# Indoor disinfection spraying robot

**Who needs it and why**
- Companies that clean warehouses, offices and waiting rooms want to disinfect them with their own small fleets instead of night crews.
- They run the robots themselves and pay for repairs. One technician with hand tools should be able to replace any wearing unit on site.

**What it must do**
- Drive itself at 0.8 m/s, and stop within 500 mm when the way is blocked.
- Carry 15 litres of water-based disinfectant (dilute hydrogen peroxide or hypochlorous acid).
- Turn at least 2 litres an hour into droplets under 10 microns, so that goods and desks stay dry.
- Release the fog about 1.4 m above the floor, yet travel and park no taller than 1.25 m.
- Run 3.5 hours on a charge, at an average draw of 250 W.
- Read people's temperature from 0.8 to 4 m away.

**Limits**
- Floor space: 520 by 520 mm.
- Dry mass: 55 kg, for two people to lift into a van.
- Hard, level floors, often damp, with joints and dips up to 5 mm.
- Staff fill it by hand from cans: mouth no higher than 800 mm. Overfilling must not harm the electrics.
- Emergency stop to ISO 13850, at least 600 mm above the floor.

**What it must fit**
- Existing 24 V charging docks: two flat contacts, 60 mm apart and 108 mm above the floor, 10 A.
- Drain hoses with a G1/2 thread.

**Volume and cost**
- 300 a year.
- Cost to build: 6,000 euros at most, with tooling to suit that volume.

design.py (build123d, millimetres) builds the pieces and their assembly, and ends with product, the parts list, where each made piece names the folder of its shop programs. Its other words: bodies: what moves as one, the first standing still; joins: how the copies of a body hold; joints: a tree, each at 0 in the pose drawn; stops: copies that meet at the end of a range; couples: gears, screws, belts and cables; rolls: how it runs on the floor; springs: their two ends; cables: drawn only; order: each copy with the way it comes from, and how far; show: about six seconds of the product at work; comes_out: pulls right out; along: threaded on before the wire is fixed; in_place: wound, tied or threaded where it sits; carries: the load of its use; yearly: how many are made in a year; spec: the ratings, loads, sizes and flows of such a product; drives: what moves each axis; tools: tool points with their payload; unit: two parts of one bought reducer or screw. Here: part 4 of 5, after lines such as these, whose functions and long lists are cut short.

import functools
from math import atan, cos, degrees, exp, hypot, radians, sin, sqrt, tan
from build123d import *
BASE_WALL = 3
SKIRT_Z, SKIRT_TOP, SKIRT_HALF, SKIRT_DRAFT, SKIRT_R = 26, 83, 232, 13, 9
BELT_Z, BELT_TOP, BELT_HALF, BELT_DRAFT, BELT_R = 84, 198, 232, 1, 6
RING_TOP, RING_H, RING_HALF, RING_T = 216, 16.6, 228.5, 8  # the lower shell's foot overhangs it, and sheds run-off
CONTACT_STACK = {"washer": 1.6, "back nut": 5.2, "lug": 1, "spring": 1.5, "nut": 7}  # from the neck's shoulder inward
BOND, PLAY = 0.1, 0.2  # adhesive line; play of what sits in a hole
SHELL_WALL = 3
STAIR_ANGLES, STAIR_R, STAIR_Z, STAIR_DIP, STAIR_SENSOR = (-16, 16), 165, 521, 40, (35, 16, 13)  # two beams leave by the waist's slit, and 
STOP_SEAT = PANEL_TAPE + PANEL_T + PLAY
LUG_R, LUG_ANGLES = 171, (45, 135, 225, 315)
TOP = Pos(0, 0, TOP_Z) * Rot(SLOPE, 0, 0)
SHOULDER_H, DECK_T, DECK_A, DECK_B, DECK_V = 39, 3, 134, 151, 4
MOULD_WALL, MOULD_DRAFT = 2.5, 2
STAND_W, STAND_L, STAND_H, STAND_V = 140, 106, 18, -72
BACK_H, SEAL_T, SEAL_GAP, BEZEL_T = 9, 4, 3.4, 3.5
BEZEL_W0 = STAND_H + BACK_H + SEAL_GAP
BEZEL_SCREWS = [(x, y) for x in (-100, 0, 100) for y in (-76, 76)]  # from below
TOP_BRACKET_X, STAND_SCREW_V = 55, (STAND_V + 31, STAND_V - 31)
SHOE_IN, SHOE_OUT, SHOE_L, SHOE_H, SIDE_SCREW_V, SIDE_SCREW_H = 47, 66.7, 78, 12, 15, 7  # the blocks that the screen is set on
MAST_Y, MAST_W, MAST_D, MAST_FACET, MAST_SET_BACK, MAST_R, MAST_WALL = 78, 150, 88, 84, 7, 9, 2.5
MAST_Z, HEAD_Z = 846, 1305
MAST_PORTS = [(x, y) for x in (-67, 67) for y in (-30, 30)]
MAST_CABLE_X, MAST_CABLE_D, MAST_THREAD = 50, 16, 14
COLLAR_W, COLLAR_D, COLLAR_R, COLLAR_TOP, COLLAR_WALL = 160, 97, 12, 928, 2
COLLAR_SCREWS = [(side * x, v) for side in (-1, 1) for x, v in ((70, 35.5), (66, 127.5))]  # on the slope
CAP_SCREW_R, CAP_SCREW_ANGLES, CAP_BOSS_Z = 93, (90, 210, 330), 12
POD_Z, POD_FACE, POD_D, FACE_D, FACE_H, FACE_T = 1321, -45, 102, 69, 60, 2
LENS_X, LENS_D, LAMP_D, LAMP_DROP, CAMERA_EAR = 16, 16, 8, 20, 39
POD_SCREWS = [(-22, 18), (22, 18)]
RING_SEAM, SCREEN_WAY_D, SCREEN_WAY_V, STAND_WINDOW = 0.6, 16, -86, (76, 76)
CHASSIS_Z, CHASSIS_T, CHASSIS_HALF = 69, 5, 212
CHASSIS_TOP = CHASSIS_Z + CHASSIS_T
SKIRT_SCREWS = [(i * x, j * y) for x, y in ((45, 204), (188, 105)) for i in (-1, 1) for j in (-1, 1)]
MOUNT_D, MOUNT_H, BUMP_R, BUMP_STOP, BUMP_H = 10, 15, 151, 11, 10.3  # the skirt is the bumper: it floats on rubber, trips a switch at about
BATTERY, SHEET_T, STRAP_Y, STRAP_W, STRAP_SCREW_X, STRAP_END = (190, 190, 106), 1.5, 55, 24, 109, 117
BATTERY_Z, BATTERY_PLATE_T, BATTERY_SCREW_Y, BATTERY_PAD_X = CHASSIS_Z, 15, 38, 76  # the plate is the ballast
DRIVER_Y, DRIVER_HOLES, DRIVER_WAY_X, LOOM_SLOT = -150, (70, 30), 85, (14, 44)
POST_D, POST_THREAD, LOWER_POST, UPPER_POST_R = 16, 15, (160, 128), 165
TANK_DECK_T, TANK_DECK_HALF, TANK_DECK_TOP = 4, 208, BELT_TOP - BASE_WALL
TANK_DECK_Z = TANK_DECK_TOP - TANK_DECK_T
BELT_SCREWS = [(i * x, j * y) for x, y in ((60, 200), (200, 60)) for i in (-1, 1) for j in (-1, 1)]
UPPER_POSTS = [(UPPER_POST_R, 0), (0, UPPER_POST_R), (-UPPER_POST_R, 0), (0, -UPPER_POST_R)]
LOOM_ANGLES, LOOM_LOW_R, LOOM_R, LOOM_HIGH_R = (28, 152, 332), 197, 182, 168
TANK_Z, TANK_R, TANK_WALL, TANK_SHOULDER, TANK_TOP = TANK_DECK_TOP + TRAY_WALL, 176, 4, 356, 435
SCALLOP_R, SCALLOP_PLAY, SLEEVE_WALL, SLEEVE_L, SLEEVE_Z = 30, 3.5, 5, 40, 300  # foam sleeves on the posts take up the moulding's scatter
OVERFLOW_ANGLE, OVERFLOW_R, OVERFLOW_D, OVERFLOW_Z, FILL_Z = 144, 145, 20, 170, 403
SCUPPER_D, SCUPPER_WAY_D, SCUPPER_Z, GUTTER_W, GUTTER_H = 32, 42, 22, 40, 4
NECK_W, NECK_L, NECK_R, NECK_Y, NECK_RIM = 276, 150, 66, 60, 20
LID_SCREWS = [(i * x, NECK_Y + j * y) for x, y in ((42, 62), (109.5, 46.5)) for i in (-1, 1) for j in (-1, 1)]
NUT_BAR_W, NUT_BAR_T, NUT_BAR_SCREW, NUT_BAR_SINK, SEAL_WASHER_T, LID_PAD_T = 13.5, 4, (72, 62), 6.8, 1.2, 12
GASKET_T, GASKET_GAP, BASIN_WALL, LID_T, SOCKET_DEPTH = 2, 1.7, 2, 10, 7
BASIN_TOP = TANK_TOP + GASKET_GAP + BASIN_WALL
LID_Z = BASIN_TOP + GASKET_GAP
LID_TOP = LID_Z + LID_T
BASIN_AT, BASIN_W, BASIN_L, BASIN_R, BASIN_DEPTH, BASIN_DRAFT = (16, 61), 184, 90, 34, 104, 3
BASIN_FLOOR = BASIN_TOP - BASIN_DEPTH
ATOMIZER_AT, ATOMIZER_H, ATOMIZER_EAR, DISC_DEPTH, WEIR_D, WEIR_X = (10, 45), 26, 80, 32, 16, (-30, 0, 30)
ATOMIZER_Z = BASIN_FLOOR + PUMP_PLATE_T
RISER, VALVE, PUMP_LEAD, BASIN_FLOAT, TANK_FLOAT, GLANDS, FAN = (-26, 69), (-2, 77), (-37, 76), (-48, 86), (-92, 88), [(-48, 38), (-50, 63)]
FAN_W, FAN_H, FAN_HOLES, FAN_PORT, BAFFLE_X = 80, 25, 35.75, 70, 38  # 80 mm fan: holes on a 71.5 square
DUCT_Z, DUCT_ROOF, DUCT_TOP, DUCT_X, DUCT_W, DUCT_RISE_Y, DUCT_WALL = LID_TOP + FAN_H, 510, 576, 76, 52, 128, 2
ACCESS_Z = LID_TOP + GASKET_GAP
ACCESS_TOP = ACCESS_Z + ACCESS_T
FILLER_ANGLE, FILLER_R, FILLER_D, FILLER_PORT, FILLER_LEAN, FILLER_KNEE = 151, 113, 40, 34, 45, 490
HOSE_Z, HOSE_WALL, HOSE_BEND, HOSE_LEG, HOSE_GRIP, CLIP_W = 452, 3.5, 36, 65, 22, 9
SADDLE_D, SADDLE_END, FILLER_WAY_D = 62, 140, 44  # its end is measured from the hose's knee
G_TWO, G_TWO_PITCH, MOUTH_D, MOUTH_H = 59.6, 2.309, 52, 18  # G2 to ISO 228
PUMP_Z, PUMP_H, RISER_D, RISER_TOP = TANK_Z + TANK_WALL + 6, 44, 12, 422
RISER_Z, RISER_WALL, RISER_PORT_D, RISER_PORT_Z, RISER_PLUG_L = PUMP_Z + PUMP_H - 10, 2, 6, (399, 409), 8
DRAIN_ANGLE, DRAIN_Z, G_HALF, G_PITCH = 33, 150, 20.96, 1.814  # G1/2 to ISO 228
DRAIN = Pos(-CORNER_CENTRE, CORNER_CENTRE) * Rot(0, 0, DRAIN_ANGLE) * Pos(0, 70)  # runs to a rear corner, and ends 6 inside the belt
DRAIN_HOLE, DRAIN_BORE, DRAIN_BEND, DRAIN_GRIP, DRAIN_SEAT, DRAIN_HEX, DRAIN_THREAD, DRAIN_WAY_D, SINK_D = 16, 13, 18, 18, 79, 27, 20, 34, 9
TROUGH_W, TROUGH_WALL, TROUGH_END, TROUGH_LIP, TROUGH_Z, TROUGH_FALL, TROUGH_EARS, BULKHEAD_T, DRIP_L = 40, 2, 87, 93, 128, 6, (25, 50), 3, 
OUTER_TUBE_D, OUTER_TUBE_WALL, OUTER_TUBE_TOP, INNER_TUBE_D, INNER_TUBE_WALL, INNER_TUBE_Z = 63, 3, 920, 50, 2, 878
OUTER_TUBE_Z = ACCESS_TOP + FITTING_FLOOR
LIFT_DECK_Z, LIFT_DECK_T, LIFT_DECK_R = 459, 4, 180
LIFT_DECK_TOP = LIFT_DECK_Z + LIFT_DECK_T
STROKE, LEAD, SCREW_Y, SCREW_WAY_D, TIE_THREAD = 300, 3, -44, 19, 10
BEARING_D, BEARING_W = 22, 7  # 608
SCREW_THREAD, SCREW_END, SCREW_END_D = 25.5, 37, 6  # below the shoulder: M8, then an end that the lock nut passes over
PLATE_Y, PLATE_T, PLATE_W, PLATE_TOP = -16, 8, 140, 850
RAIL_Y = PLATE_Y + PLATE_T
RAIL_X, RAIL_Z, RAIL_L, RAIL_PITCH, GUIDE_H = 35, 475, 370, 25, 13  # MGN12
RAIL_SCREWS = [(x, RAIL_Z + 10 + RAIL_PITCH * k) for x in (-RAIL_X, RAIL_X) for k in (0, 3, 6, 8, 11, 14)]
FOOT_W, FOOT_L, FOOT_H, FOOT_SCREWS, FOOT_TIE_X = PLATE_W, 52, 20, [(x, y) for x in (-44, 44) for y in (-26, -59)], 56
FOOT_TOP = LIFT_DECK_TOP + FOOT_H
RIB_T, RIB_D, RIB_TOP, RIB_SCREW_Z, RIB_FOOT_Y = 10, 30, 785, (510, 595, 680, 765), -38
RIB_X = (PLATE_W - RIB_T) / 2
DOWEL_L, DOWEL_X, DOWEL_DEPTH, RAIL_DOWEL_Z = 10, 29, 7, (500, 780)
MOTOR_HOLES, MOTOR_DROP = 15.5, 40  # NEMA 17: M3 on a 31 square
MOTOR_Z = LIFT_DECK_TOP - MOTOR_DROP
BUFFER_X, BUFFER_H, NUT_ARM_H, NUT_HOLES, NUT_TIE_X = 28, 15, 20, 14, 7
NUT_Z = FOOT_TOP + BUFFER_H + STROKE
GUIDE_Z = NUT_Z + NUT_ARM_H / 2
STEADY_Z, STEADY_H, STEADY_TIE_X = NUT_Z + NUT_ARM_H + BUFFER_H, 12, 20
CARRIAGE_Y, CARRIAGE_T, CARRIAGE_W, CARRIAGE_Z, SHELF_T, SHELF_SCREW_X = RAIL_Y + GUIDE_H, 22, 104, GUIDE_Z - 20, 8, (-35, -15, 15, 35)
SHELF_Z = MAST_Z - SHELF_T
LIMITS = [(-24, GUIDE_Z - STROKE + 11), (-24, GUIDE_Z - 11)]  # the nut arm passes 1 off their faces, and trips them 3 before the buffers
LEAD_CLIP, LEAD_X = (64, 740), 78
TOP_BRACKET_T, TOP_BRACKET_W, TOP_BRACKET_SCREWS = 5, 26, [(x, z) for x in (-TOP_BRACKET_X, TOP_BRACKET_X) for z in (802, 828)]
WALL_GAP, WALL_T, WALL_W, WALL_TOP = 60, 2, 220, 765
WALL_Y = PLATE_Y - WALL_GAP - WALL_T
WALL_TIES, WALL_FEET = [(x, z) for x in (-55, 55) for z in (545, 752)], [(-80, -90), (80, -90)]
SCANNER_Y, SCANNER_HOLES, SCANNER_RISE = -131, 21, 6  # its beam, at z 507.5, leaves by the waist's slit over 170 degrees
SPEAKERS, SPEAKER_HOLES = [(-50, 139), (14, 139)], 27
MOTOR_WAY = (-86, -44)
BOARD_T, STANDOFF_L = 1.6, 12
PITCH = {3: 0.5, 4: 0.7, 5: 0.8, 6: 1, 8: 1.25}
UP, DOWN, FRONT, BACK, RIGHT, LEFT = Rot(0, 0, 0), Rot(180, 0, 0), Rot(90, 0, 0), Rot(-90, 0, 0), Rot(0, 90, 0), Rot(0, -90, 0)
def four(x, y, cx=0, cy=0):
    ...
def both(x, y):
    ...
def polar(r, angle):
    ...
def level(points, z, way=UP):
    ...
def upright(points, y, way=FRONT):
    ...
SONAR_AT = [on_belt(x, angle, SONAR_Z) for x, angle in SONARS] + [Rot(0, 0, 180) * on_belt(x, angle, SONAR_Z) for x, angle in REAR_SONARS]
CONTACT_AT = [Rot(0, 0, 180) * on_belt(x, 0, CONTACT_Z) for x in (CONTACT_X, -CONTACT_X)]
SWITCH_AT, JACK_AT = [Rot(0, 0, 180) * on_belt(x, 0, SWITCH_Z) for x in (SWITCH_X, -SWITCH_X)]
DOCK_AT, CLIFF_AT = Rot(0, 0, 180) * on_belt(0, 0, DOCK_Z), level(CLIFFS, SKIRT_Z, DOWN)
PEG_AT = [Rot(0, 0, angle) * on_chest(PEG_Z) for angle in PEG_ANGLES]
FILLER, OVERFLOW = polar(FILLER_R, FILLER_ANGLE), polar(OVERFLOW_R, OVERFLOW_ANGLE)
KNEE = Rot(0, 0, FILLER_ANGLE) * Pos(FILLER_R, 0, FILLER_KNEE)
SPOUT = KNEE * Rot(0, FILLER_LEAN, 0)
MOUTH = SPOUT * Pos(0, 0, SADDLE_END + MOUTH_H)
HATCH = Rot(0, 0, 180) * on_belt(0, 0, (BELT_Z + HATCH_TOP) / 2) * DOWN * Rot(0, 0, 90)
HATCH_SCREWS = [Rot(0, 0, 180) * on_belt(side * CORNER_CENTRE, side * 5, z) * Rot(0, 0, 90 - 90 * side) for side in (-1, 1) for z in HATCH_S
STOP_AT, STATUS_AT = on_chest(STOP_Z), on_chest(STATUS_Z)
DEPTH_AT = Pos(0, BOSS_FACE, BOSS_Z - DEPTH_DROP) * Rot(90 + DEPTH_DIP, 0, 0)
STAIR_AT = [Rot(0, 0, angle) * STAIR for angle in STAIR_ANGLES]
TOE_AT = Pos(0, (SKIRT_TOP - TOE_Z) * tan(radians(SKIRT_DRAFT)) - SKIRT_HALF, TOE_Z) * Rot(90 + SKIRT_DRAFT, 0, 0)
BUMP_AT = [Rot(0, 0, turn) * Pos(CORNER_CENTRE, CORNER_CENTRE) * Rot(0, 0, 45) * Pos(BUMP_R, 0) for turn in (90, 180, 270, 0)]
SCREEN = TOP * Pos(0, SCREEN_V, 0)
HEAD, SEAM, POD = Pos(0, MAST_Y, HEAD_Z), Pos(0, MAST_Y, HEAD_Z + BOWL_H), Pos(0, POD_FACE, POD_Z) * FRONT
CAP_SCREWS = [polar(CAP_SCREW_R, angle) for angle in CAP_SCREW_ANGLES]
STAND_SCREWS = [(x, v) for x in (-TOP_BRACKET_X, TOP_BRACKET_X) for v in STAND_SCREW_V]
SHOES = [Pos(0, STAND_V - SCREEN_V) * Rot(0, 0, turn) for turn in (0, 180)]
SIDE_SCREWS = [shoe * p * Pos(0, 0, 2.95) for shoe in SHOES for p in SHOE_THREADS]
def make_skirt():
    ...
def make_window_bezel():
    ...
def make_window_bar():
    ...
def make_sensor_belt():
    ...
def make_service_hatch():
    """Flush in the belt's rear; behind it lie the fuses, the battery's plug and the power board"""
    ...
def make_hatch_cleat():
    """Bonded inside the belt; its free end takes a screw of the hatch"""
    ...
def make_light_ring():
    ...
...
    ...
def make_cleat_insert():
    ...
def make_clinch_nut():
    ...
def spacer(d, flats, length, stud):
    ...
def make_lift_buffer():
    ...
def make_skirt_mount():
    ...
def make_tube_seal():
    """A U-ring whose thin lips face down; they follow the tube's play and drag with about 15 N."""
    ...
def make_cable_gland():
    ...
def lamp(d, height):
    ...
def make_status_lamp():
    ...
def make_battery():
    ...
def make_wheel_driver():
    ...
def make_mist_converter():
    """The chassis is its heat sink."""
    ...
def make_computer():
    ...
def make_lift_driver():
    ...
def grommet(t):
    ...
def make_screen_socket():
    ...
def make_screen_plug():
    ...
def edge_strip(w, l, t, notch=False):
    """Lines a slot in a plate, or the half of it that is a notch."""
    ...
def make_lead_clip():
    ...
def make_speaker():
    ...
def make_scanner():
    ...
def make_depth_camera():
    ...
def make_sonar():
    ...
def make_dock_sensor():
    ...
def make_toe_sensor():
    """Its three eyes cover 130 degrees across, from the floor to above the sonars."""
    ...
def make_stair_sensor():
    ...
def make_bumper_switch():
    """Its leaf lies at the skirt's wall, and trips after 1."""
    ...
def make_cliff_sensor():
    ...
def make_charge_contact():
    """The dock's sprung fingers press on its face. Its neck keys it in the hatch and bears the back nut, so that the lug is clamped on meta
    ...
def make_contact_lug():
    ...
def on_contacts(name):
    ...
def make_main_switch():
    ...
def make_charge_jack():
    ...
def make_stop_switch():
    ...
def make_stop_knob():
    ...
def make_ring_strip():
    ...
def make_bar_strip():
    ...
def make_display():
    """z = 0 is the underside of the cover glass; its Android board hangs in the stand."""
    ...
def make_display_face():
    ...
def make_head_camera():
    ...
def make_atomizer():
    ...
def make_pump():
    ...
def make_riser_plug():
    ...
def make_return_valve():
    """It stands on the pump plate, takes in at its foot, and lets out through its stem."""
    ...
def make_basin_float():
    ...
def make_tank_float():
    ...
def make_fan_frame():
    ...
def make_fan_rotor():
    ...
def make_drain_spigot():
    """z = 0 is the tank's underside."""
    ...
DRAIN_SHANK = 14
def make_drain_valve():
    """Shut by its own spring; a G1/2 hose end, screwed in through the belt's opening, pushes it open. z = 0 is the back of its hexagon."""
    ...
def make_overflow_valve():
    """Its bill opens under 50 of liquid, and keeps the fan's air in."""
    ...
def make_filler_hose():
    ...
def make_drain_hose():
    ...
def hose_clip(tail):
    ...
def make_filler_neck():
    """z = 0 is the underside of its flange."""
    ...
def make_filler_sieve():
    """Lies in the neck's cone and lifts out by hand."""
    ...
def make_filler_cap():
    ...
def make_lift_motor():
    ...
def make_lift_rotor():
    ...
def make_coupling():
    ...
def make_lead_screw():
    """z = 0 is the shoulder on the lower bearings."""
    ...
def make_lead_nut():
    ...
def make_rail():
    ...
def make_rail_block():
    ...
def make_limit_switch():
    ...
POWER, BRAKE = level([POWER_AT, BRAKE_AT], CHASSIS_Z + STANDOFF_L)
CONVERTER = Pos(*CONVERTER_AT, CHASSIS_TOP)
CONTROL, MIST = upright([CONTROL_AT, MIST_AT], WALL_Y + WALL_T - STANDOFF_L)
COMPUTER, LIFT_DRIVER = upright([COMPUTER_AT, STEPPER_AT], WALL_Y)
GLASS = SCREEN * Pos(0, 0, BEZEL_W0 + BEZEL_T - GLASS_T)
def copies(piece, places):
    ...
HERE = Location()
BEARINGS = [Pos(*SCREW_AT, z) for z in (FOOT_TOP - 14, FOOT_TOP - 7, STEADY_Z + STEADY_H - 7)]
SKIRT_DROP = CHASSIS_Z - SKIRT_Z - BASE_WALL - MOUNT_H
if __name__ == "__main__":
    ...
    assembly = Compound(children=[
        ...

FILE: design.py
        Pos(0, 0, CHASSIS_Z - BATTERY_PLATE_T) * make_battery_plate(),  # Battery plate-1
        *copies(button_screw(5, 20), level(BATTERY_SCREWS, CHASSIS_Z - BATTERY_PLATE_T, DOWN)),  # Battery screw
        Pos(0, 0, BATTERY_Z) * make_battery(),  # Battery-1
        *copies(make_battery_pad(), level(four(BATTERY_PAD_X, STRAP_Y), CHASSIS_TOP + STRAP_RISE - 3)),  # Battery pad
        *copies(make_battery_strap(), level([(0, -STRAP_Y), (0, STRAP_Y)], CHASSIS_TOP, Rot(0, 0, 90))),  # Battery strap
        *copies(button_screw(5, 8), level(STRAP_SCREWS, CHASSIS_TOP + SHEET_T)),  # Strap screw
        Pos(0, DRIVER_Y, CHASSIS_Z) * DOWN * make_wheel_driver(),  # Wheel driver-1
        *copies(button_screw(4, 8), level(DRIVER_SCREWS, CHASSIS_Z - 2, DOWN)),  # Driver screw
        *copies(edge_strip(*LOOM_SLOT, CHASSIS_T), level(DRIVER_WAYS, CHASSIS_Z)),  # Chassis edging
        *copies(tube(4.2, 0.6, STANDOFF_L), level(POWER_SCREWS + BRAKE_SCREWS, CHASSIS_Z)),  # Chassis standoff
        POWER * make_power_board(),  # Power board-1
        *copies(button_screw(3, 6), level(POWER_SCREWS, CHASSIS_Z + STANDOFF_L + BOARD_T)),  # Power board screw
        BRAKE * make_brake_board(),  # Brake board-1
        *copies(button_screw(3, 6), level(BRAKE_SCREWS, CHASSIS_Z + STANDOFF_L + BOARD_T)),  # Brake board screw
        CONVERTER * make_mist_converter(),  # Mist converter-1
        *copies(button_screw(4, 6), level(CONVERTER_SCREWS, CHASSIS_TOP + 2)),  # Converter screw
        *copies(make_bumper_switch(), [Pos(0, 0, CHASSIS_TOP) * p for p in BUMP_AT]),  # Bumper switch
        *copies(cap_screw(3, 16), level(BUMP_SCREWS, CHASSIS_TOP + BUMP_H)),  # Bumper screw
        *copies(make_lower_post(), level(four(*LOWER_POST), CHASSIS_TOP)),  # Lower post
        *copies(button_screw(6, 16), level(four(*LOWER_POST), CHASSIS_Z, DOWN)),  # Chassis post screw
        Pos(0, 0, TANK_DECK_Z) * make_tank_deck(),  # Tank deck-1
        *copies(button_screw(6, 16), level(four(*LOWER_POST), TANK_DECK_TOP)),  # Tank deck screw
        *copies(edge_strip(*LOOM_SLOT, TANK_DECK_T), loom_places(LOOM_LOW_R, TANK_DECK_Z)),  # Tank deck edging
        *copies(make_upper_post(), level(UPPER_POSTS, TANK_DECK_TOP)),  # Upper post
        *copies(button_screw(6, 16), level(UPPER_POSTS, TANK_DECK_Z, DOWN)),  # Upper post screw
        *copies(tube(POST_D + 2 * SLEEVE_WALL, SLEEVE_WALL, SLEEVE_L), level(UPPER_POSTS, SLEEVE_Z)),  # Post sleeve
        # Tank and mist unit
        Pos(0, 0, TANK_DECK_TOP) * make_drip_tray(),  # Drip tray-1
        Pos(*OVERFLOW, SCUPPER_Z) * make_scupper(),  # Scupper-1
        Pos(0, 0, TANK_DECK_TOP) * make_ring_strip(),  # Ring strip-1
        DRAIN * Pos(0, 0, TANK_Z - DRIP_L) * make_drip_sleeve(),  # Drip sleeve-1
        Pos(0, 0, TANK_Z) * make_tank(),  # Tank-1
        Pos(*OVERFLOW, OVERFLOW_Z) * make_overflow_pipe(),  # Overflow pipe-1
        Pos(*OVERFLOW, OVERFLOW_Z) * make_overflow_valve(),  # Overflow valve-1
        DRAIN * Pos(0, 0, TANK_Z) * make_drain_spigot(),  # Drain spigot-1
        DRAIN * Pos(0, 0, DRAIN_Z) * Rot(0, 0, 90) * make_drain_hose(),  # Drain hose-1
        *copies(hose_clip(DRAIN_BORE), [DRAIN * p * Pos(0, 0, -1.5 * CLIP_W) for p in (Pos(0, 0, TANK_Z - DRIP_L), BULKHEAD * Pos(0, 0, -DRAIN_SHANK) * Rot(0, 0, 180))]),  # Drain clip
        DRAIN * make_drain_trough(),  # Drain trough-1
        *copies(make_cleat_insert(), level(TROUGH_SCREWS, TANK_DECK_Z)),  # Trough insert
        *copies(button_screw(4, 12), level(TROUGH_SCREWS, TANK_DECK_TOP)),  # Trough screw
        DRAIN * BULKHEAD * make_drain_valve(),  # Drain valve-1
        DRAIN * BULKHEAD * Pos(0, 0, -BULKHEAD_T) * DOWN * nut(DRAIN_THREAD, 24, 6),  # Drain nut-1
        *copies(make_nut_bar(), [Pos(0, NECK_Y, TANK_TOP - TANK_WALL - NUT_BAR_T / 2) * Rot(90 - 90 * j, 90 - 90 * i, 0) * Pos(0, 0, -NUT_BAR_T / 2) for i, j in four(1, 1)]),  # Nut bar
        *copies(sunk_screw(3, 8), level(NUT_BAR_SCREWS, TANK_TOP)),  # Nut bar screw
        *copies(make_tank_gasket(), [Pos(0, 0, z - (GASKET_T - GASKET_GAP) / 2) for z in (TANK_TOP, BASIN_TOP)]),  # Tank gasket
        Pos(0, 0, BASIN_TOP) * make_basin(),  # Basin-1
        Pos(*ATOMIZER_AT, ATOMIZER_Z) * make_atomizer(),  # Atomizer-1
        Pos(*ATOMIZER_STUD, BASIN_FLOOR - BASIN_WALL) * DOWN * button_screw(4, 16),  # Atomizer screw-1
        Pos(*ATOMIZER_STUD, BASIN_FLOOR) * nut(4, 7, 3.2),  # Stud nut-1
        Pos(*ATOMIZER_STUD, BASIN_FLOOR + 6.2) * lock_nut(4),  # Atomizer nut-1
        *copies(make_basin_boss(), level(PUMP_STUDS, BASIN_FLOOR - BASIN_WALL)),  # Basin boss
        Pos(0, 0, BASIN_FLOOR) * make_pump_plate(),  # Pump plate-1
        *copies(cap_screw(4, 16), level(PUMP_STUDS, ATOMIZER_Z)),  # Pump plate screw
        Pos(*RISER, RISER_Z) * make_riser(),  # Riser-1
        Pos(*RISER, RISER_TOP) * make_riser_plug(),  # Riser plug-1
        Pos(*RISER, PUMP_Z) * make_pump(),  # Pump-1
        Pos(*VALVE, ATOMIZER_Z) * make_return_valve(),  # Return valve-1
        Pos(*VALVE, BASIN_FLOOR) * DOWN * nut(12, 17, 5),  # Valve nut-1
        Pos(0, 0, LID_Z) * make_tank_lid(),  # Tank lid-1
        *copies(tube(9, 2.4, SEAL_WASHER_T), level(LID_SCREWS, LID_TOP)),  # Lid washer
        *copies(button_screw(4, 25), level(LID_SCREWS, LID_TOP + SEAL_WASHER_T)),  # Lid screw
        Pos(BAFFLE_X, BASIN_AT[1], LID_Z - 14) * Rot(90, 90, 0) * make_baffle(),  # Baffle-1
        Pos(0, 0, LID_TOP - (GASKET_T - GASKET_GAP) / 2) * make_access_gasket(),  # Access gasket-1
        Pos(0, 0, ACCESS_Z) * make_access_cover(),  # Access cover-1
        *copies(button_screw(4, 16), level(ACCESS_SCREWS, ACCESS_TOP)),  # Access screw
        Pos(*BASIN_FLOAT, ACCESS_Z) * make_basin_float(),  # Basin float-1
        Pos(*TANK_FLOAT, LID_Z) * make_tank_float(),  # Tank float-1
        *copies(make_cable_gland(), level(GLANDS, ACCESS_TOP)),  # Cable gland
        Pos(*FAN, LID_TOP) * make_fan_frame(),  # Fan frame-1
        Pos(*FAN, LID_TOP) * make_fan_rotor(),  # Fan rotor-1
        DUCT * make_air_duct(),  # Air duct-1
        HERE * make_duct_seal(),  # Duct seal-1
        *copies(cap_screw(4, 35), level(four(FAN_HOLES, FAN_HOLES, *FAN), DUCT_Z + DUCT_WALL)),  # Fan screw
        Pos(0, MAST_Y, OUTER_TUBE_Z) * make_tube_socket(),  # Tube socket-1
        Pos(0, MAST_Y, OUTER_TUBE_Z) * make_outer_tube(),  # Outer tube-1
        Pos(0, MAST_Y, OUTER_TUBE_TOP) * make_tube_guide(),  # Tube guide-1
        Pos(0, MAST_Y, OUTER_TUBE_TOP + GUIDE_GROOVE[1] + 0.5) * make_tube_seal(),  # Tube seal-1
        Pos(*FILLER, LID_TOP - SOCKET_DEPTH) * make_filler_pipe(),  # Filler pipe-1
        KNEE * make_filler_hose(),  # Filler hose-1
        *copies(hose_clip(FILLER_D), [Pos(*FILLER, HOSE_Z + HOSE_GRIP - CLIP_W - 1) * Rot(0, 0, 90), SPOUT * Pos(0, 0, HOSE_LEG - CLIP_W - 4)]),  # Hose clip
        SPOUT * Pos(0, 0, SADDLE_END) * make_filler_saddle(),  # Filler saddle-1

        SPOUT * Pos(0, 0, SADDLE_END) * make_filler_neck(),  # Filler neck-1
        SPOUT * Pos(0, 0, SADDLE_END) * make_filler_sieve(),  # Filler sieve-1
        MOUTH * make_filler_cap(),  # Filler cap-1
        # Lift
        Pos(0, 0, LIFT_DECK_Z) * make_lift_deck(),  # Lift deck-1
        *copies(make_lid_pad(), level([(0, NECK_Y - 66), (0, NECK_Y + 66)], LIFT_DECK_Z - LID_PAD_T)),  # Lid pad
        *copies(button_screw(6, 16), level(UPPER_POSTS, LIFT_DECK_TOP)),  # Lift deck screw
        Pos(0, 0, LIFT_DECK_TOP) * make_lift_foot(),  # Lift foot-1
        *copies(cap_screw(4, 25), level(FOOT_SCREWS, FOOT_TOP)),  # Foot screw
        Pos(0, RAIL_Y, 0) * FRONT * make_backplate(),  # Backplate-1
        *copies(cap_screw(5, 16), upright(FOOT_TIES, RAIL_Y, BACK)),  # Foot tie screw
        *copies(dowel(DOWEL_L), upright(BLOCK_DOWELS, PLATE_Y + DOWEL_L / 2) + upright(RAIL_DOWELS, PLATE_Y, BACK)),  # Lift dowel
        *copies(make_lift_rib(), level(both(RIB_X, PLATE_Y - RIB_D / 2), FOOT_TOP)),  # Lift rib
        *copies(cap_screw(5, 20), upright(RIB_TIES, RAIL_Y, BACK)),  # Rib screw
        *copies(cap_screw(5, 30), level(RIB_FEET, LIFT_DECK_TOP, DOWN)),  # Rib foot screw
        *copies(tube(22, 4.7, 7), BEARINGS),  # Bearing outer
        *copies(tube(12.5, 2.25, 7), BEARINGS),  # Bearing inner
        *copies(make_bearing_cover(), [Pos(*SCREW_AT, z) for z in (FOOT_TOP, STEADY_Z + STEADY_H)]),  # Bearing cover
        *copies(button_screw(3, 8), level(MOTOR_SCREWS, STEADY_Z + STEADY_H + 2)),  # Cover screw
        Pos(*MOTOR_WAY, LIFT_DECK_Z) * grommet(LIFT_DECK_T),  # Motor grommet-1
        Pos(MAST_CABLE_X, MAST_Y, SHELF_Z) * grommet(SHELF_T),  # Mast grommet-1
        *copies(edge_strip(*LOOM_NOTCH, LIFT_DECK_T, True), loom_places(LIFT_DECK_R, LIFT_DECK_Z)),  # Lift deck edging
        *copies(make_lead_clip(), upright([LEAD_CLIP], RAIL_Y, BACK)),  # Lead clip
        *copies(button_screw(4, 8), upright([LEAD_CLIP], RAIL_Y + 2, BACK)),  # Clip screw
        Pos(*SCREW_AT, FOOT_TOP) * make_lead_screw(),  # Lead screw-1
        Pos(*SCREW_AT, FOOT_TOP - 2 * BEARING_W) * DOWN * lock_nut(8),  # Screw lock nut-1
        Pos(*SCREW_AT, MOTOR_Z + 9) * make_coupling(),  # Coupling-1
        Pos(*SCREW_AT, MOTOR_Z) * make_lift_motor(),  # Lift motor-1
        Pos(*SCREW_AT, MOTOR_Z) * make_lift_rotor(),  # Lift rotor-1
        *copies(spacer(3, 5.5, MOTOR_DROP, 4), level(MOTOR_SCREWS, MOTOR_Z)),  # Motor spacer
        *copies(cap_screw(3, 30), level(MOTOR_SCREWS, FOOT_TOP + 2)),  # Motor screw
        *copies(make_rail(), upright(both(RAIL_X, RAIL_Z), RAIL_Y)),  # Rail
        *copies(cap_screw(3, 10), upright(RAIL_SCREWS, RAIL_Y + 3.5, BACK)),  # Rail screw
        *copies(make_rail_block(), upright(both(RAIL_X, GUIDE_Z), RAIL_Y)),  # Rail block
        Pos(*SCREW_AT, NUT_Z) * make_lead_nut(),  # Lead nut-1
        Pos(0, 0, NUT_Z) * make_nut_arm(),  # Nut arm-1
        *copies(cap_screw(4, 25), level(NUT_SCREWS, NUT_Z + NUT_ARM_H)),  # Nut screw
        Pos(0, 0, STEADY_Z) * make_screw_steady(),  # Screw steady-1
        *copies(cap_screw(5, 16), upright(STEADY_TIES, RAIL_Y, BACK)),  # Steady screw
        *copies(make_lift_buffer(), [Pos(BUFFER_X, SCREW_Y, FOOT_TOP), Pos(BUFFER_X, SCREW_Y, STEADY_Z) * DOWN]),  # Lift buffer
        *copies(make_limit_switch(), [p * Rot(0, 0, turn) for p, turn in zip(upright(LIMITS, PLATE_Y), (0, 180))]),  # Limit switch
        *copies(cap_screw(3, 10), upright(LIMITS, PLATE_Y - 4)),  # Limit screw
        Pos(0, CARRIAGE_Y + CARRIAGE_T, CARRIAGE_Z) * FRONT * make_carriage(),  # Carriage-1
        *copies(cap_screw(3, 25), upright(GUIDE_SCREWS, CARRIAGE_Y + CARRIAGE_T, BACK)),  # Block screw
        *copies(cap_screw(5, 30), upright(NUT_TIES, CARRIAGE_Y + CARRIAGE_T, BACK)),  # Carriage screw
        Pos(0, 0, SHELF_Z) * make_mast_shelf(),  # Mast shelf-1
        *copies(cap_screw(5, 20), level(SHELF_SCREWS, MAST_Z)),  # Shelf screw
        *copies(make_top_bracket(), level(both(TOP_BRACKET_X, 0), 0)),  # Top bracket
        *copies(button_screw(4, 12), upright(TOP_BRACKET_SCREWS, PLATE_Y - TOP_BRACKET_T)),  # Bracket screw
        # Electronics
        *copies(spacer(4, 7, WALL_GAP, 6), upright(WALL_TIES, PLATE_Y)),  # Wall spacer
        Pos(0, 0, LIFT_DECK_TOP) * make_splash_wall(),  # Splash wall-1
        *copies(button_screw(4, 8), upright(WALL_TIES, WALL_Y)),  # Wall screw
        *copies(button_screw(4, 8), level(WALL_FEET, LIFT_DECK_TOP + WALL_T)),  # Wall foot screw
        *copies(tube(4.2, 0.6, STANDOFF_L), upright(WALL_BOARD_SCREWS, WALL_Y + WALL_T)),  # Wall standoff
        CONTROL * make_control_board(),  # Control board-1
        MIST * make_mist_board(),  # Mist board-1
        *copies(button_screw(3, 6), upright(WALL_BOARD_SCREWS, WALL_Y + WALL_T - STANDOFF_L - BOARD_T)),  # Board screw
        COMPUTER * make_computer(),  # Computer-1
        LIFT_DRIVER * make_lift_driver(),  # Lift driver-1
        *copies(make_clinch_nut(), upright(COMPUTER_SCREWS + STEPPER_SCREWS, WALL_Y + WALL_T, BACK)),  # Clinch nut
        *copies(button_screw(3, 6), upright(COMPUTER_SCREWS + STEPPER_SCREWS, WALL_Y - 2)),  # Unit screw
        *copies(tube(6, 1.4, SCANNER_RISE), level(SCANNER_SCREWS, LIFT_DECK_TOP)),  # Scanner spacer
        Pos(0, SCANNER_Y, LIFT_DECK_TOP + SCANNER_RISE) * make_scanner(),  # Scanner-1
        *copies(cap_screw(3, 14), level(SCANNER_SCREWS, LIFT_DECK_Z, DOWN)),  # Scanner screw
        *copies(make_speaker(), level(SPEAKERS, LIFT_DECK_TOP, Rot(0, 0, 90))),  # Speaker
        *copies(button_screw(3, 6), level(SPEAKER_SCREWS, LIFT_DECK_TOP + 2)),  # Speaker screw
        # Base covers
        *copies(spacer(4, 7, SKIRT_DROP, 6), level(SKIRT_SCREWS, CHASSIS_Z, DOWN)),  # Skirt spacer
        *copies(make_skirt_mount(), level(SKIRT_SCREWS, CHASSIS_Z - SKIRT_DROP, DOWN)),  # Skirt mount
        HERE * make_skirt(),  # Skirt-1
        *copies(button_screw(4, 8), level(SKIRT_SCREWS, SKIRT_Z, DOWN)),  # Skirt screw
        HERE * make_window_bezel(),  # Window bezel-1
        HERE * make_window_bar(),  # Window bar-1
        *copies(make_cliff_sensor(), CLIFF_AT),  # Cliff sensor
        TOE_AT * make_toe_sensor(),  # Toe sensor-1
        DOCK_AT * make_dock_sensor(),  # Dock sensor-1
        HERE * make_sensor_belt(),  # Sensor belt-1
        *copies(button_screw(4, 8), level(BELT_SCREWS, BELT_TOP)),  # Belt screw
        *copies(make_sonar(), SONAR_AT),  # Sonar
        *copies(make_hatch_cleat(), HATCH_SCREWS),  # Hatch cleat
        *copies(make_cleat_insert(), [p * Pos(0, 0, -BASE_WALL - PLAY) for p in HATCH_SCREWS]),  # Cleat insert
        HATCH * make_service_hatch(),  # Service hatch-1
        *copies(button_screw(4, 10), HATCH_SCREWS),  # Hatch screw
        *copies(make_charge_contact(), CONTACT_AT),  # Charge contact
        *copies(tube(18, 5.8, CONTACT_STACK["washer"]), on_contacts("washer")),  # Contact washer
        *copies(nut(6, 10, CONTACT_STACK["back nut"]), on_contacts("back nut")),  # Contact back nut
        *copies(make_contact_lug(), on_contacts("lug")),  # Contact lug
        *copies(tube(14, 3.8, CONTACT_STACK["spring"]), on_contacts("spring")),  # Lug washer
        *copies(lock_nut(6), on_contacts("nut")),  # Contact nut
        SWITCH_AT * make_main_switch(),  # Main switch-1
        JACK_AT * make_charge_jack(),  # Charge jack-1
        *copies(nut(22, 25, 4), [p * Pos(0, 0, -wall) * DOWN for p, wall in ((SWITCH_AT, BASE_WALL), (JACK_AT, BASE_WALL), (STOP_AT, SHELL_WALL + 0.6))]),  # Panel nut
        Pos(0, 0, BELT_TOP) * make_light_ring(),  # Light ring-1
        Pos(0, 0, BELT_TOP + RING_H) * make_ring_seal(),  # Ring seal-1
        # Body shells
        HERE * make_lower_shell(),  # Lower shell-1
        *copies(make_shell_lug(), [Pos(0, 0, LIFT_DECK_TOP) * Rot(0, 0, angle) for angle in LUG_ANGLES]),  # Shell lug
        *copies(button_screw(4, 10), level([polar(LUG_R, angle) for angle in LUG_ANGLES], LIFT_DECK_TOP + 4)),  # Lug screw
        HERE * make_upper_trim(),  # Upper trim-1
        HERE * make_light_bar(),  # Light bar-1
        HERE * make_lower_trim(),  # Lower trim-1
        HERE * make_bar_strip(),  # Bar strip-1
        HERE * make_vent_membrane(),  # Vent membrane-1
        DEPTH_AT * make_depth_camera(),  # Depth camera-1
        HERE * make_waist_band(),  # Waist band-1
        HERE * make_band_tape(),  # Band tape-1
        HERE * make_waist_seal(),  # Waist seal-1
        *copies(make_stair_holder(), [Rot(0, 0, angle) for angle in STAIR_ANGLES]),  # Stair holder
        *copies(make_stair_sensor(), STAIR_AT),  # Stair sensor
        *copies(make_band_peg(), [p * Pos(0, 0, -BOND) * DOWN for p in PEG_AT]),  # Band peg
        TOP * make_upper_shell(),  # Upper shell-1
        TOP * make_shoulder(),  # Shoulder-1
        HERE * make_front_panel(),  # Front panel-1
        STATUS_AT * Pos(0, 0, 0.1) * make_status_window(),  # Status window-1
        STATUS_AT * Pos(0, 0, -SHELL_WALL - 0.1) * make_status_lamp(),  # Status lamp-1
        STOP_AT * Pos(0, 0, STOP_SEAT) * make_stop_switch(),  # Stop switch-1
        STOP_AT * Pos(0, 0, STOP_SEAT) * make_stop_knob(),  # Stop knob-1
        TOP * Pos(0, 0, -DECK_T) * make_deck(),  # Deck-1
        TOP * Pos(0, SCREEN_WAY_V) * make_screen_socket(),  # Screen socket-1
        TOP * Pos(0, SCREEN_WAY_V, -DECK_T) * DOWN * nut(SCREEN_WAY_D, 20, 3),  # Socket nut-1
        TOP * Pos(0, SCREEN_WAY_V) * make_screen_plug(),  # Screen plug-1
        HERE * make_collar(),  # Collar-1
        Pos(0, MAST_Y, COLLAR_TOP - 6) * make_wiper(),  # Wiper-1
        *copies(tapping_screw(2.9, 9.5), [TOP * p for p in level(COLLAR_SCREWS, -DECK_T, DOWN)]),  # Collar screw
        # Screen
        SCREEN * make_screen_back(),  # Screen back-1
        *copies(make_screen_shoe(), [SCREEN * p for p in SHOES]),  # Screen shoe
        *copies(cap_screw(4, 20), [TOP * p for p in level(STAND_SCREWS, SHOE_H)]),  # Shoe screw
        *copies(button_screw(4, 10), [SCREEN * p for p in SIDE_SCREWS]),  # Stand screw
        SCREEN * Pos(0, 0, BEZEL_W0 - SEAL_T) * make_screen_seal(),  # Screen seal-1
        SCREEN * Pos(0, 0, BEZEL_W0) * make_screen_bezel(),  # Screen bezel-1
        *copies(tapping_screw(2.9, 9.5), [SCREEN * p for p in level(BEZEL_SCREWS, STAND_H, DOWN)]),  # Bezel screw
        GLASS * make_display(),  # Display-1
        GLASS * make_display_face(),  # Display face-1
        # Mast and head
        Pos(0, MAST_Y, MAST_Z) * make_mast(),  # Mast-1
        *copies(cap_screw(5, 20), level(MAST_SCREWS, SHELF_Z, DOWN)),  # Mast screw
        HEAD * make_head_bowl(),  # Head bowl-1
        *copies(tube(15, 4.85, 1.2), [HEAD * p for p in level(MAST_PORTS, MOULD_WALL)]),  # Bowl washer
        *copies(button_screw(5, 12), [HEAD * p for p in level(MAST_PORTS, MOULD_WALL + 1.2)]),  # Bowl screw
        SEAM * make_outlet_cap(),  # Outlet cap-1
        *copies(tapping_screw(3.5, 13), [SEAM * p for p in level(CAP_SCREWS, CAP_BOSS_Z - MOULD_WALL, DOWN)]),  # Cap screw
        SEAM * make_funnel(),  # Funnel-1
        Pos(0, MAST_Y, INNER_TUBE_Z) * make_inner_tube(),  # Inner tube-1
        POD * make_camera_pod(),  # Camera pod-1
        POD * make_pod_seal(),  # Pod seal-1
        *copies(tapping_screw(2.9, 9.5), level(POD_SCREWS, HEAD_Z - 2.5, DOWN)),  # Pod screw
        POD * Pos(0, 0, -FACE_T - 1) * make_pod_face(),  # Pod face-1
        POD * make_head_camera(),  # Head camera-1
        *copies(tapping_screw(2.9, 9.5), [POD * p for p in level(both(CAMERA_EAR, 0), -13, DOWN)]),  # Camera screw
        POD * Pos(0, -LAMP_DROP, -4.5) * lamp(LAMP_D, 4.5),  # Pod lamp-1
    ])


def made(folder, material, finish, **more):
    return {"folder": folder, "material": material, "finish": finish, **more}


def unit(name, finish, grams, *threads, **more):
    return {"bought": name, "finish": finish, "grams": grams, "threads": list(threads), **more}


def thread(male, d, start, end, pitch=None):
    return {"male": male, "d": d, "pitch": pitch or PITCH[d], "from": start, "to": end}


def holes(d, points, z0, z1):
    return [thread(False, d, (*p, z0), (*p, z1)) for p in points]


def spacer_threads(d, length, stud):
    return thread(True, d, (0, 0, 0), (0, 0, -stud)), thread(False, d, (0, 0, length), (0, 0, length - 12))


def each(name, count):
    return [f"{name}-{k + 1}" for k in range(count)]


def first(*names):
    return [f"{name}-1" for name in names]


def put(what, way, travel=40):
    return {"put": [what] if isinstance(what, str) else what, "from": way, "travel": travel}


def group(name, base, *steps):
    return {"group": name, "steps": [{"put": [base] if isinstance(base, str) else base}, *steps]}


def normal(place, sign=1):
    return tuple(Plane(place).z_dir * sign)


HUB_MOTOR = "brushless hub servo motor 6.5 inch, 24 V 150 W, 5 N m, with Hall sensors, 1024-line encoder and tyre"
CASTER = "swivel caster 50 mm, polyurethane, 300 N"
STEPPER = "NEMA 17 stepper motor 24 V 2 A, 0.5 N m, with encoder"
LEAD_SCREW = "lead screw Tr12 x 3 with machined ends and flanged nut"
GUIDE = "linear guide MGN12H, rail 370"
MIST_FAN = "waterproof fan 80 x 25 with brushless motor, 24 V 5 W"
STOP_BUTTON = "emergency stop button 22 mm, two NC contacts"
DISPLAY = "10.1 inch touch display with Android board and microphones, 12 V 8 W"  # one unit, drawn as its frame and its active face
ABOVE, BELOW, AHEAD, BEHIND = (0, 0, 1), (0, 0, -1), (0, -1, 0), (0, 1, 0)
SIDES = [(1, "right", -1), (2, "left", 1)]  # copy, the robot's own side, sign of x
SLOPED, SPRUNG, DRAINING = normal(TOP), normal(SPRING_FOOT), normal(DRAIN * BACK)
OVER_THE_WAIST = [[0, 0, 200], [200, 0, 0]]

product = {
    "name": "Mist disinfection robot with lifting spray head",
    "yearly": 300,
    "pieces": {
        "Chassis": made("chassis", "mild steel S235", "dark grey paint"),
        "Caster plate": unit(CASTER, "zinc steel", 70),
        "Caster fork": unit(CASTER, "zinc steel", 70),
        "Caster wheel": unit(CASTER, "grey plastic", 45),
        "Caster screw": {"bought": "ISO7380 M5x8"},
        "Clevis": made("clevis", "aluminium 6061-T6", "aluminium"),
        "Clevis screw": {"bought": "ISO7380 M6x16"},
        "Pivot pin": made("pivot_pin", "stainless steel 303", "stainless steel"),
        "Pin clip": {"bought": "DIN6799 8"},
        "Wheel arm": made("wheel_arm", "aluminium 6061-T6", "aluminium"),
        "Pivot bush": unit("flanged polymer plain bush 10 x 12 x 9", "dark grey plastic", 1, material="PA6"),
        "Hub stator": unit(HUB_MOTOR, "steel", 1500),
        "Hub rotor": unit(HUB_MOTOR, "aluminium", 1050),
        "Tyre": unit(HUB_MOTOR, "grey rubber", 350),
        "Axle cap": made("axle_cap", "aluminium 6061-T6", "aluminium"),
        "Axle screw": {"bought": "ISO4762 M6x30"},
        "Spring seat": made("spring_seat", "acetal (POM)", "black plastic"),
        "Arm seat screw": {"bought": "ISO4026 M4x20"},
        "Spring perch": made("spring_perch", "mild steel S235", "zinc steel"),
        "Perch screw": {"bought": "ISO7380 M4x16"},
        "Deck seat screw": {"bought": "ISO10642 M4x10"},
        "Wheel spring": made("wheel_spring", "stainless steel 304", "stainless steel"),
        "Droop pad": {"bought": "FOOT 10x3"},
        "Battery plate": made("battery_plate", "mild steel S235", "dark grey paint"),
        "Battery screw": {"bought": "ISO7380 M5x20"},
        "Battery": unit("lithium battery pack 24 V 40 Ah with 50 A fuse, protection board (BMS) and thermistor", "#2a55a0 plastic", 6500),
        "Battery pad": made("battery_pad", "foam", "black foam"),
        "Battery strap": made("battery_strap", "galvanised steel DX51D", "zinc steel"),
        "Strap screw": {"bought": "ISO7380 M5x8"},
        "Wheel driver": unit("dual hub servo driver 24 V, 2 x 15 A, 30 A peak, CAN, with quick-stop input", "black paint", 430),
        "Driver screw": {"bought": "ISO7380 M4x8"},
        "Chassis edging": unit("EPDM grommet strip for 5 plate, 105 long", "black rubber", 2, material="rubber EPDM"),
        "Chassis standoff": {"bought": "STANDOFF M3x12"},
        "Power board": made("power_board", "FR4", "green plastic"),
        "Power board screw": {"bought": "ISO7380 M3x6"},
        "Brake board": made("brake_board", "FR4", "green plastic"),
        "Brake board screw": {"bought": "ISO7380 M3x6"},
        "Mist converter": unit("potted buck-boost DC converter, 24 V 10 A out of 18 to 36 V", "aluminium", 300),
        "Converter screw": {"bought": "ISO7380 M4x6"},
        "Bumper switch": unit("sealed miniature snap-action switch with leaf lever, NC, 5 V", "black plastic", 14),
        "Bumper screw": {"bought": "ISO4762 M3x16"},
        "Lower post": made("lower_post", "aluminium 6061-T6", "aluminium"),
        "Chassis post screw": {"bought": "ISO7380 M6x16"},
        "Tank deck": made("tank_deck", "mild steel S235", "dark grey paint"),
        "Tank deck screw": {"bought": "ISO7380 M6x16"},
        "Tank deck edging": unit("EPDM grommet strip for 4 plate, 105 long", "black rubber", 2, material="rubber EPDM"),
        "Upper post": made("upper_post", "aluminium 6061-T6", "aluminium"),
        "Upper post screw": {"bought": "ISO7380 M6x16"},
        "Post sleeve": unit("closed-cell EPDM foam tube 16 x 5, 40 long", "black foam", 2, material="foam"),
        "Drip tray": made("drip_tray", "ABS", "white plastic"),
        "Scupper": made("scupper", "PVC", "grey plastic"),
        "Ring strip": unit("self-adhesive blue LED strip 5 V 4 W, 1.16 m", "#40c0ff plastic", 30, flexible=True),
        "Drip sleeve": made("drip_sleeve", "PVC", "grey plastic"),
        "Tank": made("tank", "HDPE", "#e4e4da plastic"),
        "Overflow pipe": made("overflow_pipe", "HDPE", "#e4e4da plastic"),
        "Overflow valve": unit("slip-on duckbill check valve for 20 pipe", "black rubber", 4, material="rubber EPDM"),
        "Drain spigot": unit("spin-weld tank fitting with 13 hose tail", "#e4e4da plastic", 5, material="HDPE"),
        "Drain hose": unit("EPDM elbow hose 90 degrees, bore 13", "black rubber", 20, material="rubber EPDM"),
        "Drain clip": unit("worm-drive hose clip 12 to 22, DIN 3017", "stainless steel", 11, material="stainless steel 316"),
        "Drain trough": made("drain_trough", "PA12", "white paint"),
        "Trough insert": {"bought": "INSERT M4x8"},
        "Trough screw": {"bought": "ISO7380 M4x12"},
        "Drain valve": unit("self-closing bulkhead drain valve, G1/2 female, with 13 hose tail", "grey plastic", 18, thread(False, G_HALF, (0, 0, 16), (0, 0, 2), G_PITCH),
                            thread(True, DRAIN_THREAD, (0, 0, 0), (0, 0, 1 - DRAIN_SHANK), 1.5), material="PP"),
        "Drain nut": unit("plastic lock nut M20 x 1.5", "grey plastic", 1, thread(False, DRAIN_THREAD, (0, 0, 0), (0, 0, 6), 1.5), material="PP"),
        "Nut bar": made("nut_bar", "stainless steel 316", "stainless steel"),
        "Nut bar screw": {"bought": "ISO10642 M3x8", "material": "stainless steel 316"},
        "Tank gasket": made("tank_gasket", "rubber EPDM", "black rubber"),
        "Basin": made("basin", "PVC", "grey plastic"),
        "Atomizer": unit("submersible ultrasonic atomizer, six 1.7 MHz glass-faced discs, 24 V 150 W, 2.4 L/h, with sealed plug", "stainless steel", 520, material="stainless steel 316"),
        "Atomizer screw": {"bought": "ISO7380 M4x16", "material": "stainless steel 316"},
        "Stud nut": {"bought": "ISO4032 M4", "material": "stainless steel 316"},
        "Atomizer nut": {"bought": "ISO10511 M4", "material": "stainless steel 316"},
        "Basin boss": made("basin_boss", "PVC", "grey plastic"),
        "Pump plate": made("pump_plate", "PVC", "grey plastic"),
        "Pump plate screw": {"bought": "ISO4762 M4x16", "material": "stainless steel 316"},
        "Riser": made("riser", "PVC", "grey plastic"),
        "Riser plug": unit("PVC blanking plug for a bore of 8", "grey plastic", 0.9, material="PVC"),
        "Pump": unit("submersible brushless pump 24 V 5 W, with inlet strainer, 12 mm push-in outlet and sealed plug", "black plastic", 90, material="PVC"),
        "Return valve": unit("submersible solenoid valve 24 V 4 W, M12 bulkhead, with sealed plug", "black plastic", 60, thread(True, 12, (0, 0, 0), (0, 0, -10), 1.5), material="PP"),
        "Valve nut": unit("plastic lock nut M12 x 1.5", "grey plastic", 1, thread(False, 12, (0, 0, 0), (0, 0, 5), 1.5), material="PP"),
        "Tank lid": made("tank_lid", "PVC", "grey plastic"),
        "Lid washer": unit("bonded sealing washer M4", "stainless steel", 0.4, material="stainless steel 316"),
        "Lid screw": {"bought": "ISO7380 M4x25", "material": "stainless steel 316"},
        "Baffle": made("baffle", "PVC", "grey plastic"),
        "Access gasket": made("access_gasket", "rubber EPDM", "black rubber"),
        "Access cover": made("access_cover", "PVC", "grey plastic"),
        "Access screw": {"bought": "ISO7380 M4x16", "material": "stainless steel 316"},
        "Basin float": unit("float level switch M8, 76 long, with gasket", "white plastic", 10, thread(True, 8, (0, 0, 0), (0, 0, LID_T + 2)), material="PP"),
        "Tank float": unit("two-point float level switch M8, 230 long, resistor coded, with gasket", "white plastic", 30, thread(True, 8, (0, 0, 0), (0, 0, LID_T + 2)), material="PP"),
        "Cable gland": {"bought": "GLAND M12"},
        "Fan frame": unit(MIST_FAN, "black plastic", 70),
        "Fan rotor": unit(MIST_FAN, "black plastic", 30),
        "Air duct": made("air_duct", "ABS", "white plastic"),
        "Duct seal": unit("self-adhesive closed-cell EPDM foam tape 12 x 4, 0.32 m", "black foam", 1, material="foam"),
        "Fan screw": {"bought": "ISO4762 M4x35", "material": "stainless steel 316"},
        "Tube socket": made("tube_socket", "PVC", "grey plastic"),
        "Outer tube": made("outer_tube", "PVC", "grey plastic"),
        "Tube guide": made("tube_guide", "PVC", "grey plastic"),
        "Tube seal": unit("low-friction rod lip seal 50 x 58 x 5, PTFE-coated FKM", "black rubber", 4, material="rubber FKM"),
        "Filler pipe": made("filler_pipe", "PVC", "grey plastic"),
        "Filler hose": unit("EPDM elbow hose 45 degrees, bore 40", "black rubber", 58, material="rubber EPDM"),
        "Hose clip": unit("worm-drive hose clip 32 to 50, DIN 3017", "stainless steel", 16, material="stainless steel 316"),
        "Filler saddle": made("filler_saddle", "PA12", "white paint"),
        "Filler neck": unit("flanged filler neck G2 with 40 hose tail", "white plastic", 64, thread(True, G_TWO, (0, 0, 4), (0, 0, MOUTH_H), G_TWO_PITCH), material="PVC"),
        "Filler sieve": unit("basket strainer for a 52 filler neck, 0.3 mesh", "white plastic", 10, material="PP"),
        "Filler cap": unit("screw cap G2 with sealing liner", "white plastic", 16, thread(False, G_TWO, (0, 0, -12), (0, 0, 0), G_TWO_PITCH), material="PP"),
        "Lift deck": made("lift_deck", "mild steel S235", "dark grey paint"),
        "Lid pad": made("lid_pad", "foam", "black foam"),
        "Lift deck screw": {"bought": "ISO7380 M6x16"},
        "Lift foot": made("lift_foot", "aluminium 6061-T6", "aluminium"),
        "Foot screw": {"bought": "ISO4762 M4x25"},
        "Backplate": made("backplate", "aluminium 6061-T6", "aluminium"),
        "Foot tie screw": {"bought": "ISO4762 M5x16"},
        "Lift dowel": {"bought": "ISO2338 3x10"},
        "Lift rib": made("lift_rib", "aluminium 6061-T6", "aluminium"),
        "Rib screw": {"bought": "ISO4762 M5x20"},
        "Rib foot screw": {"bought": "ISO4762 M5x30"},
        "Bearing outer": {"bought": "BEARING 608"},
        "Bearing inner": {"bought": "BEARING 608"},
        "Bearing cover": made("bearing_cover", "stainless steel 304", "stainless steel"),
        "Cover screw": {"bought": "ISO7380 M3x8"},
        "Motor grommet": unit("EPDM cable grommet for a 16 hole in 4 plate", "black rubber", 1, material="rubber EPDM"),
        "Mast grommet": unit("EPDM cable grommet for a 16 hole in 8 plate", "black rubber", 1, material="rubber EPDM"),
        "Lift deck edging": unit("self-adhesive EPDM grommet strip for 4 plate, 70 long", "black rubber", 1, material="rubber EPDM"),
        "Lead clip": unit("nylon P-clip 5", "black plastic", 1, material="PA6"),
        "Clip screw": {"bought": "ISO7380 M4x8"},

        "Lead screw": unit(LEAD_SCREW, "stainless steel", 270, thread(True, 8, (0, 0, -12), (0, 0, -SCREW_THREAD))),
        "Screw lock nut": {"bought": "ISO10511 M8"},
        "Coupling": unit("Oldham coupling 5 x 6, 18 x 25, with clamp hubs, for 1 of offset", "aluminium", 15),
        "Lift motor": unit(STEPPER, "black paint", 330, *holes(3, four(MOTOR_HOLES, MOTOR_HOLES), 0, -5)),
        "Lift rotor": unit(STEPPER, "steel", 90),
        "Motor spacer": unit("hexagon spacer M3 x 40, male-female", "zinc steel", 6, *spacer_threads(3, MOTOR_DROP, 4)),
        "Motor screw": {"bought": "ISO4762 M3x30"},
        "Rail": unit(GUIDE, "steel", 240),
        "Rail screw": {"bought": "ISO4762 M3x10"},
        "Rail block": unit(GUIDE, "steel", 54, *holes(3, four(10, 10), -GUIDE_H, 3.5 - GUIDE_H)),
        "Lead nut": unit(LEAD_SCREW, "brass", 70, *holes(4, both(NUT_HOLES, 0), 0, -7)),
        "Nut arm": made("nut_arm", "aluminium 6061-T6", "aluminium"),
        "Nut screw": {"bought": "ISO4762 M4x25"},
        "Screw steady": made("screw_steady", "aluminium 6061-T6", "aluminium"),
        "Steady screw": {"bought": "ISO4762 M5x16"},
        "Lift buffer": unit("rubber buffer 10 x 15 with M4 stud", "black rubber", 4, thread(True, 4, (0, 0, 0), (0, 0, -6))),
        "Limit switch": unit("flat inductive proximity sensor 5 V, range 4 on steel, 1.6 on aluminium", "#e08020 plastic", 12),
        "Limit screw": {"bought": "ISO4762 M3x10"},
        "Carriage": made("carriage", "aluminium 6061-T6", "aluminium"),
        "Block screw": {"bought": "ISO4762 M3x25"},
        "Carriage screw": {"bought": "ISO4762 M5x30"},
        "Mast shelf": made("mast_shelf", "aluminium 6061-T6", "aluminium"),
        "Shelf screw": {"bought": "ISO4762 M5x20"},
        "Top bracket": made("top_bracket", "mild steel S235", "zinc steel"),
        "Bracket screw": {"bought": "ISO7380 M4x12"},
        "Wall spacer": unit("hexagon spacer M4 x 60, male-female", "zinc steel", 19, *spacer_threads(4, WALL_GAP, 6)),
        "Splash wall": made("splash_wall", "galvanised steel DX51D", "zinc steel"),
        "Wall screw": {"bought": "ISO7380 M4x8"},
        "Wall foot screw": {"bought": "ISO7380 M4x8"},
        "Wall standoff": {"bought": "STANDOFF M3x12"},
        "Control board": made("control_board", "FR4", "green plastic"),
        "Mist board": made("mist_board", "FR4", "green plastic"),
        "Board screw": {"bought": "ISO7380 M3x6"},
        "Computer": unit("fanless navigation computer 12 V 15 W with Wi-Fi, inertial sensor, CAN and audio", "aluminium", 420),
        "Lift driver": unit("closed-loop stepper driver 24 V 3 A", "black paint", 110),
        "Clinch nut": {"bought": "CLINCH M3"},
        "Unit screw": {"bought": "ISO7380 M3x6"},
        "Scanner": unit("laser scanner (lidar) 5 V 2 W, 905 nm", "black plastic", 110, *holes(3, four(SCANNER_HOLES, SCANNER_HOLES), 0, 6)),
        "Scanner spacer": unit("plain spacer 3.2 x 6 x 6", "aluminium", 0.3),
        "Scanner screw": {"bought": "ISO4762 M3x14"},
        "Speaker": unit("boxed speaker 4 ohm 3 W", "black plastic", 45),
        "Speaker screw": {"bought": "ISO7380 M3x6"},
        "Skirt spacer": unit("hexagon spacer M4 x 25, male-female", "zinc steel", 8, *spacer_threads(4, SKIRT_DROP, 6)),
        "Skirt mount": unit("rubber-metal mount 10 x 15, M4 male-female, 2 N/mm in shear", "black rubber", 4, thread(True, 4, (0, 0, 0), (0, 0, -10)), *holes(4, [(0, 0)], MOUNT_H, MOUNT_H - 6)),
        "Skirt": made("skirt", "ABS", "#dcdce2 paint"),
        "Skirt screw": {"bought": "ISO7380 M4x8"},
        "Window bezel": made("window_bezel", "PA12", "black paint"),
        "Window bar": made("window_bar", "resin", "white plastic"),
        "Cliff sensor": unit("infrared time-of-flight floor sensor 5 V, RS-485", "black plastic", 4),
        "Toe sensor": unit("infrared multizone time-of-flight obstacle sensor bar 5 V, range 2 m, RS-485", "black plastic", 12),
        "Dock sensor": unit("infrared docking beacon receiver bar 5 V, RS-485", "black plastic", 14),
        "Sensor belt": made("sensor_belt", "ABS", "white paint"),
        "Belt screw": {"bought": "ISO7380 M4x8"},
        "Sonar": unit("ultrasonic ranging module 5 V, sender and receiver, RS-485", "black plastic", 12),
        "Hatch cleat": made("hatch_cleat", "PA12", "white plastic"),
        "Cleat insert": {"bought": "INSERT M4x8"},
        "Service hatch": made("service_hatch", "ABS", "white paint"),
        "Hatch screw": {"bought": "ISO7380 M4x10"},
        "Charge contact": made("charge_contact", "brass C360", "nickel"),
        "Contact washer": unit("large washer 6.4 x 18, ISO 7093", "stainless steel", 2.8),
        "Contact back nut": {"bought": "ISO4032 M6", "material": "brass C360", "finish": "nickel"},
        "Contact lug": unit("crimp ring lug M6 for 2.5 mm2, bent 90 degrees", "tin", 2, material="copper"),
        "Lug washer": unit("conical spring washer 6, DIN 6796", "stainless steel", 1.4),
        "Contact nut": {"bought": "ISO10511 M6"},
        "Main switch": unit("round rocker main switch 24 V 10 A, 22 mm", "black plastic", 16, thread(True, 22, (0, 0, 0), (0, 0, -12), 1)),
        "Charge jack": unit("two-pole charging socket 29 V 10 A, 22 mm", "nickel", 22, thread(True, 22, (0, 0, 0), (0, 0, -12), 1)),
        "Panel nut": unit("panel nut M22 x 1", "nickel", 4, thread(False, 22, (0, 0, 0), (0, 0, 4), 1)),
        "Light ring": made("light_ring", "acrylic", "#58c8ff plastic"),
        "Ring seal": unit("self-adhesive closed-cell EPDM foam tape 6 x 2, 1.52 m", "white foam", 3, material="foam"),
        "Lower shell": made("lower_shell", "ABS", "white paint"),
        "Shell lug": made("shell_lug", "PA12", "white plastic"),
        "Lug screw": {"bought": "ISO7380 M4x10"},
        "Upper trim": made("upper_trim", "PA12", "black paint"),
        "Light bar": made("light_bar", "resin", "#40e0ff plastic"),
        "Lower trim": made("lower_trim", "PA12", "black paint"),
        "Bar strip": unit("self-adhesive blue LED strip 5 V 0.5 W, 90 long", "#40c0ff plastic", 3),
        "Vent membrane": unit("water-repellent ePTFE acoustic vent membrane 150 x 108, with adhesive rim", "black fabric", 3, material="fabric"),
        "Depth camera": unit("depth camera module, USB 5 V 2 W", "black plastic", 40),
        "Waist band": made("waist_band", "acrylic", "black plastic"),
        "Band tape": unit("double-sided acrylic foam tape 12 x 1.1, 1.14 m", "black foam", 11, material="foam"),
        "Waist seal": unit("self-adhesive closed-cell EPDM foam tape 3 x 1.6, 1.2 m", "black foam", 1, material="foam"),
        "Stair holder": made("stair_holder", "PA12", "black plastic"),
        "Stair sensor": unit("infrared time-of-flight range sensor 5 V, 2 degree beam, 100 readings a second, RS-485", "black plastic", 8),
        "Band peg": unit("slotted spring pin 3 x 6, ISO 8752", "stainless steel", 0.2),
        "Upper shell": made("upper_shell", "ABS", "white paint"),
        "Shoulder": made("shoulder", "ABS", "#b9b7b2 paint"),
        "Front panel": made("front_panel", "ABS", "black plastic"),
        "Status window": made("status_window", "acrylic", "#2aa4dc plastic"),
        "Status lamp": unit("flat-top LED 5 mm, blue, 20 mA, on a carrier", "#40c0ff plastic", 0.8),
        "Stop switch": unit(STOP_BUTTON, "black plastic", 30, thread(True, 22, (0, 0, 0), (0, 0, -12), 1)),
        "Stop knob": unit(STOP_BUTTON, "#d01c24 plastic", 6),
        "Deck": made("deck", "ABS", "black plastic"),
        "Screen socket": unit("sealed eight-pole panel socket M16 x 1, 12 V 2 A", "black plastic", 8, thread(True, SCREEN_WAY_D, (0, 0, 0), (0, 0, -12), 1)),
        "Socket nut": unit("panel nut M16 x 1", "nickel", 3, thread(False, SCREEN_WAY_D, (0, 0, 0), (0, 0, 3), 1)),
        "Screen plug": unit("keyed eight-pole push-in angle plug, sealed, 12 V 2 A", "black plastic", 6),
        "Collar": made("collar", "PA12", "#b9b7b2 paint"),
        "Wiper": made("wiper", "felt", "grey felt"),
        "Collar screw": {"bought": "TAPPING 2.9x9.5"},
        "Screen back": made("screen_back", "ABS", "white plastic"),
        "Screen shoe": made("screen_shoe", "aluminium 6061-T6", "aluminium"),
        "Shoe screw": {"bought": "ISO4762 M4x20"},
        "Stand screw": {"bought": "ISO7380 M4x10"},
        "Screen seal": made("screen_seal", "rubber EPDM", "#2aa4dc rubber"),
        "Screen bezel": made("screen_bezel", "ABS", "white plastic"),
        "Bezel screw": {"bought": "TAPPING 2.9x9.5"},
        "Display": unit(DISPLAY, "black plastic", 430),
        "Display face": unit(DISPLAY, "#5a6cf0 plastic", 80),
        "Mast": made("mast", "aluminium 6063-T6", "white paint"),
        "Mast screw": {"bought": "ISO4762 M5x20"},
        "Head bowl": made("head_bowl", "ABS", "white plastic"),
        "Bowl washer": unit("large washer 5.3 x 15, ISO 7093", "stainless steel", 1.4),
        "Bowl screw": {"bought": "ISO7380 M5x12"},
        "Outlet cap": made("outlet_cap", "ABS", "white plastic"),
        "Cap screw": {"bought": "TAPPING 3.5x13"},
        "Funnel": made("funnel", "ABS", "white plastic"),
        "Inner tube": made("inner_tube", "PVC", "grey plastic"),
        "Camera pod": made("camera_pod", "PA12", "white paint"),
        "Pod seal": unit("self-adhesive soft EPDM foam strip 8 x 5, 0.16 m", "black foam", 0.5, material="foam"),
        "Pod screw": {"bought": "TAPPING 2.9x9.5"},
        "Pod face": made("pod_face", "acrylic", "black plastic"),
        "Head camera": unit("visible and thermal camera module, USB 5 V 2 W, 0.8 to 4 m", "#20242c plastic", 60),
        "Camera screw": {"bought": "TAPPING 2.9x9.5"},
        "Pod lamp": unit("LED 8 mm, warm white, 20 mA", "#fff6c8 plastic", 0.6),
    },
    "bodies": {
        "frame": ["Chassis-1"],
        "mast": [*first("Mast", "Carriage", "Mast shelf", "Nut arm", "Lead nut", "Head bowl", "Outlet cap", "Funnel", "Inner tube", "Camera pod", "Pod seal", "Pod face", "Head camera", "Pod lamp"),
                 *each("Rail block", 2), *each("Nut screw", 2), *each("Block screw", 8), *each("Carriage screw", 2), *each("Shelf screw", 4), *each("Mast screw", 4), *each("Bowl screw", 4),
                 *each("Bowl washer", 4), *each("Cap screw", 3), *each("Pod screw", 2), *each("Camera screw", 2), "Mast grommet-1"],
        "lead screw": [*first("Lead screw", "Screw lock nut", "Coupling", "Lift rotor"), *each("Bearing inner", 3)],
        "fan": ["Fan rotor-1"],
        "filler cap": ["Filler cap-1"],
        **{f"{side} arm": [f"{name}-{k}" for name in ("Wheel arm", "Pivot bush", "Hub stator", "Axle cap", "Spring seat", "Arm seat screw")]
           + [f"Pivot bush-{k + 2}", f"Axle screw-{2 * k - 1}", f"Axle screw-{2 * k}"] for k, side, _ in SIDES},
        **{f"{side} wheel": [f"Hub rotor-{k}", f"Tyre-{k}"] for k, side, _ in SIDES},
        **{f"caster {k}": [f"Caster fork-{k}"] for k in range(1, 5)},
        **{f"caster wheel {k}": [f"Caster wheel-{k}"] for k in range(1, 5)},
    },
    # Screws into metal are set with medium thread locker, pipe threads with PTFE tape.
    "joins": [
        *[[f"Hub stator-{k}", f"Axle cap-{k}", "clamp"] for k in (1, 2)],
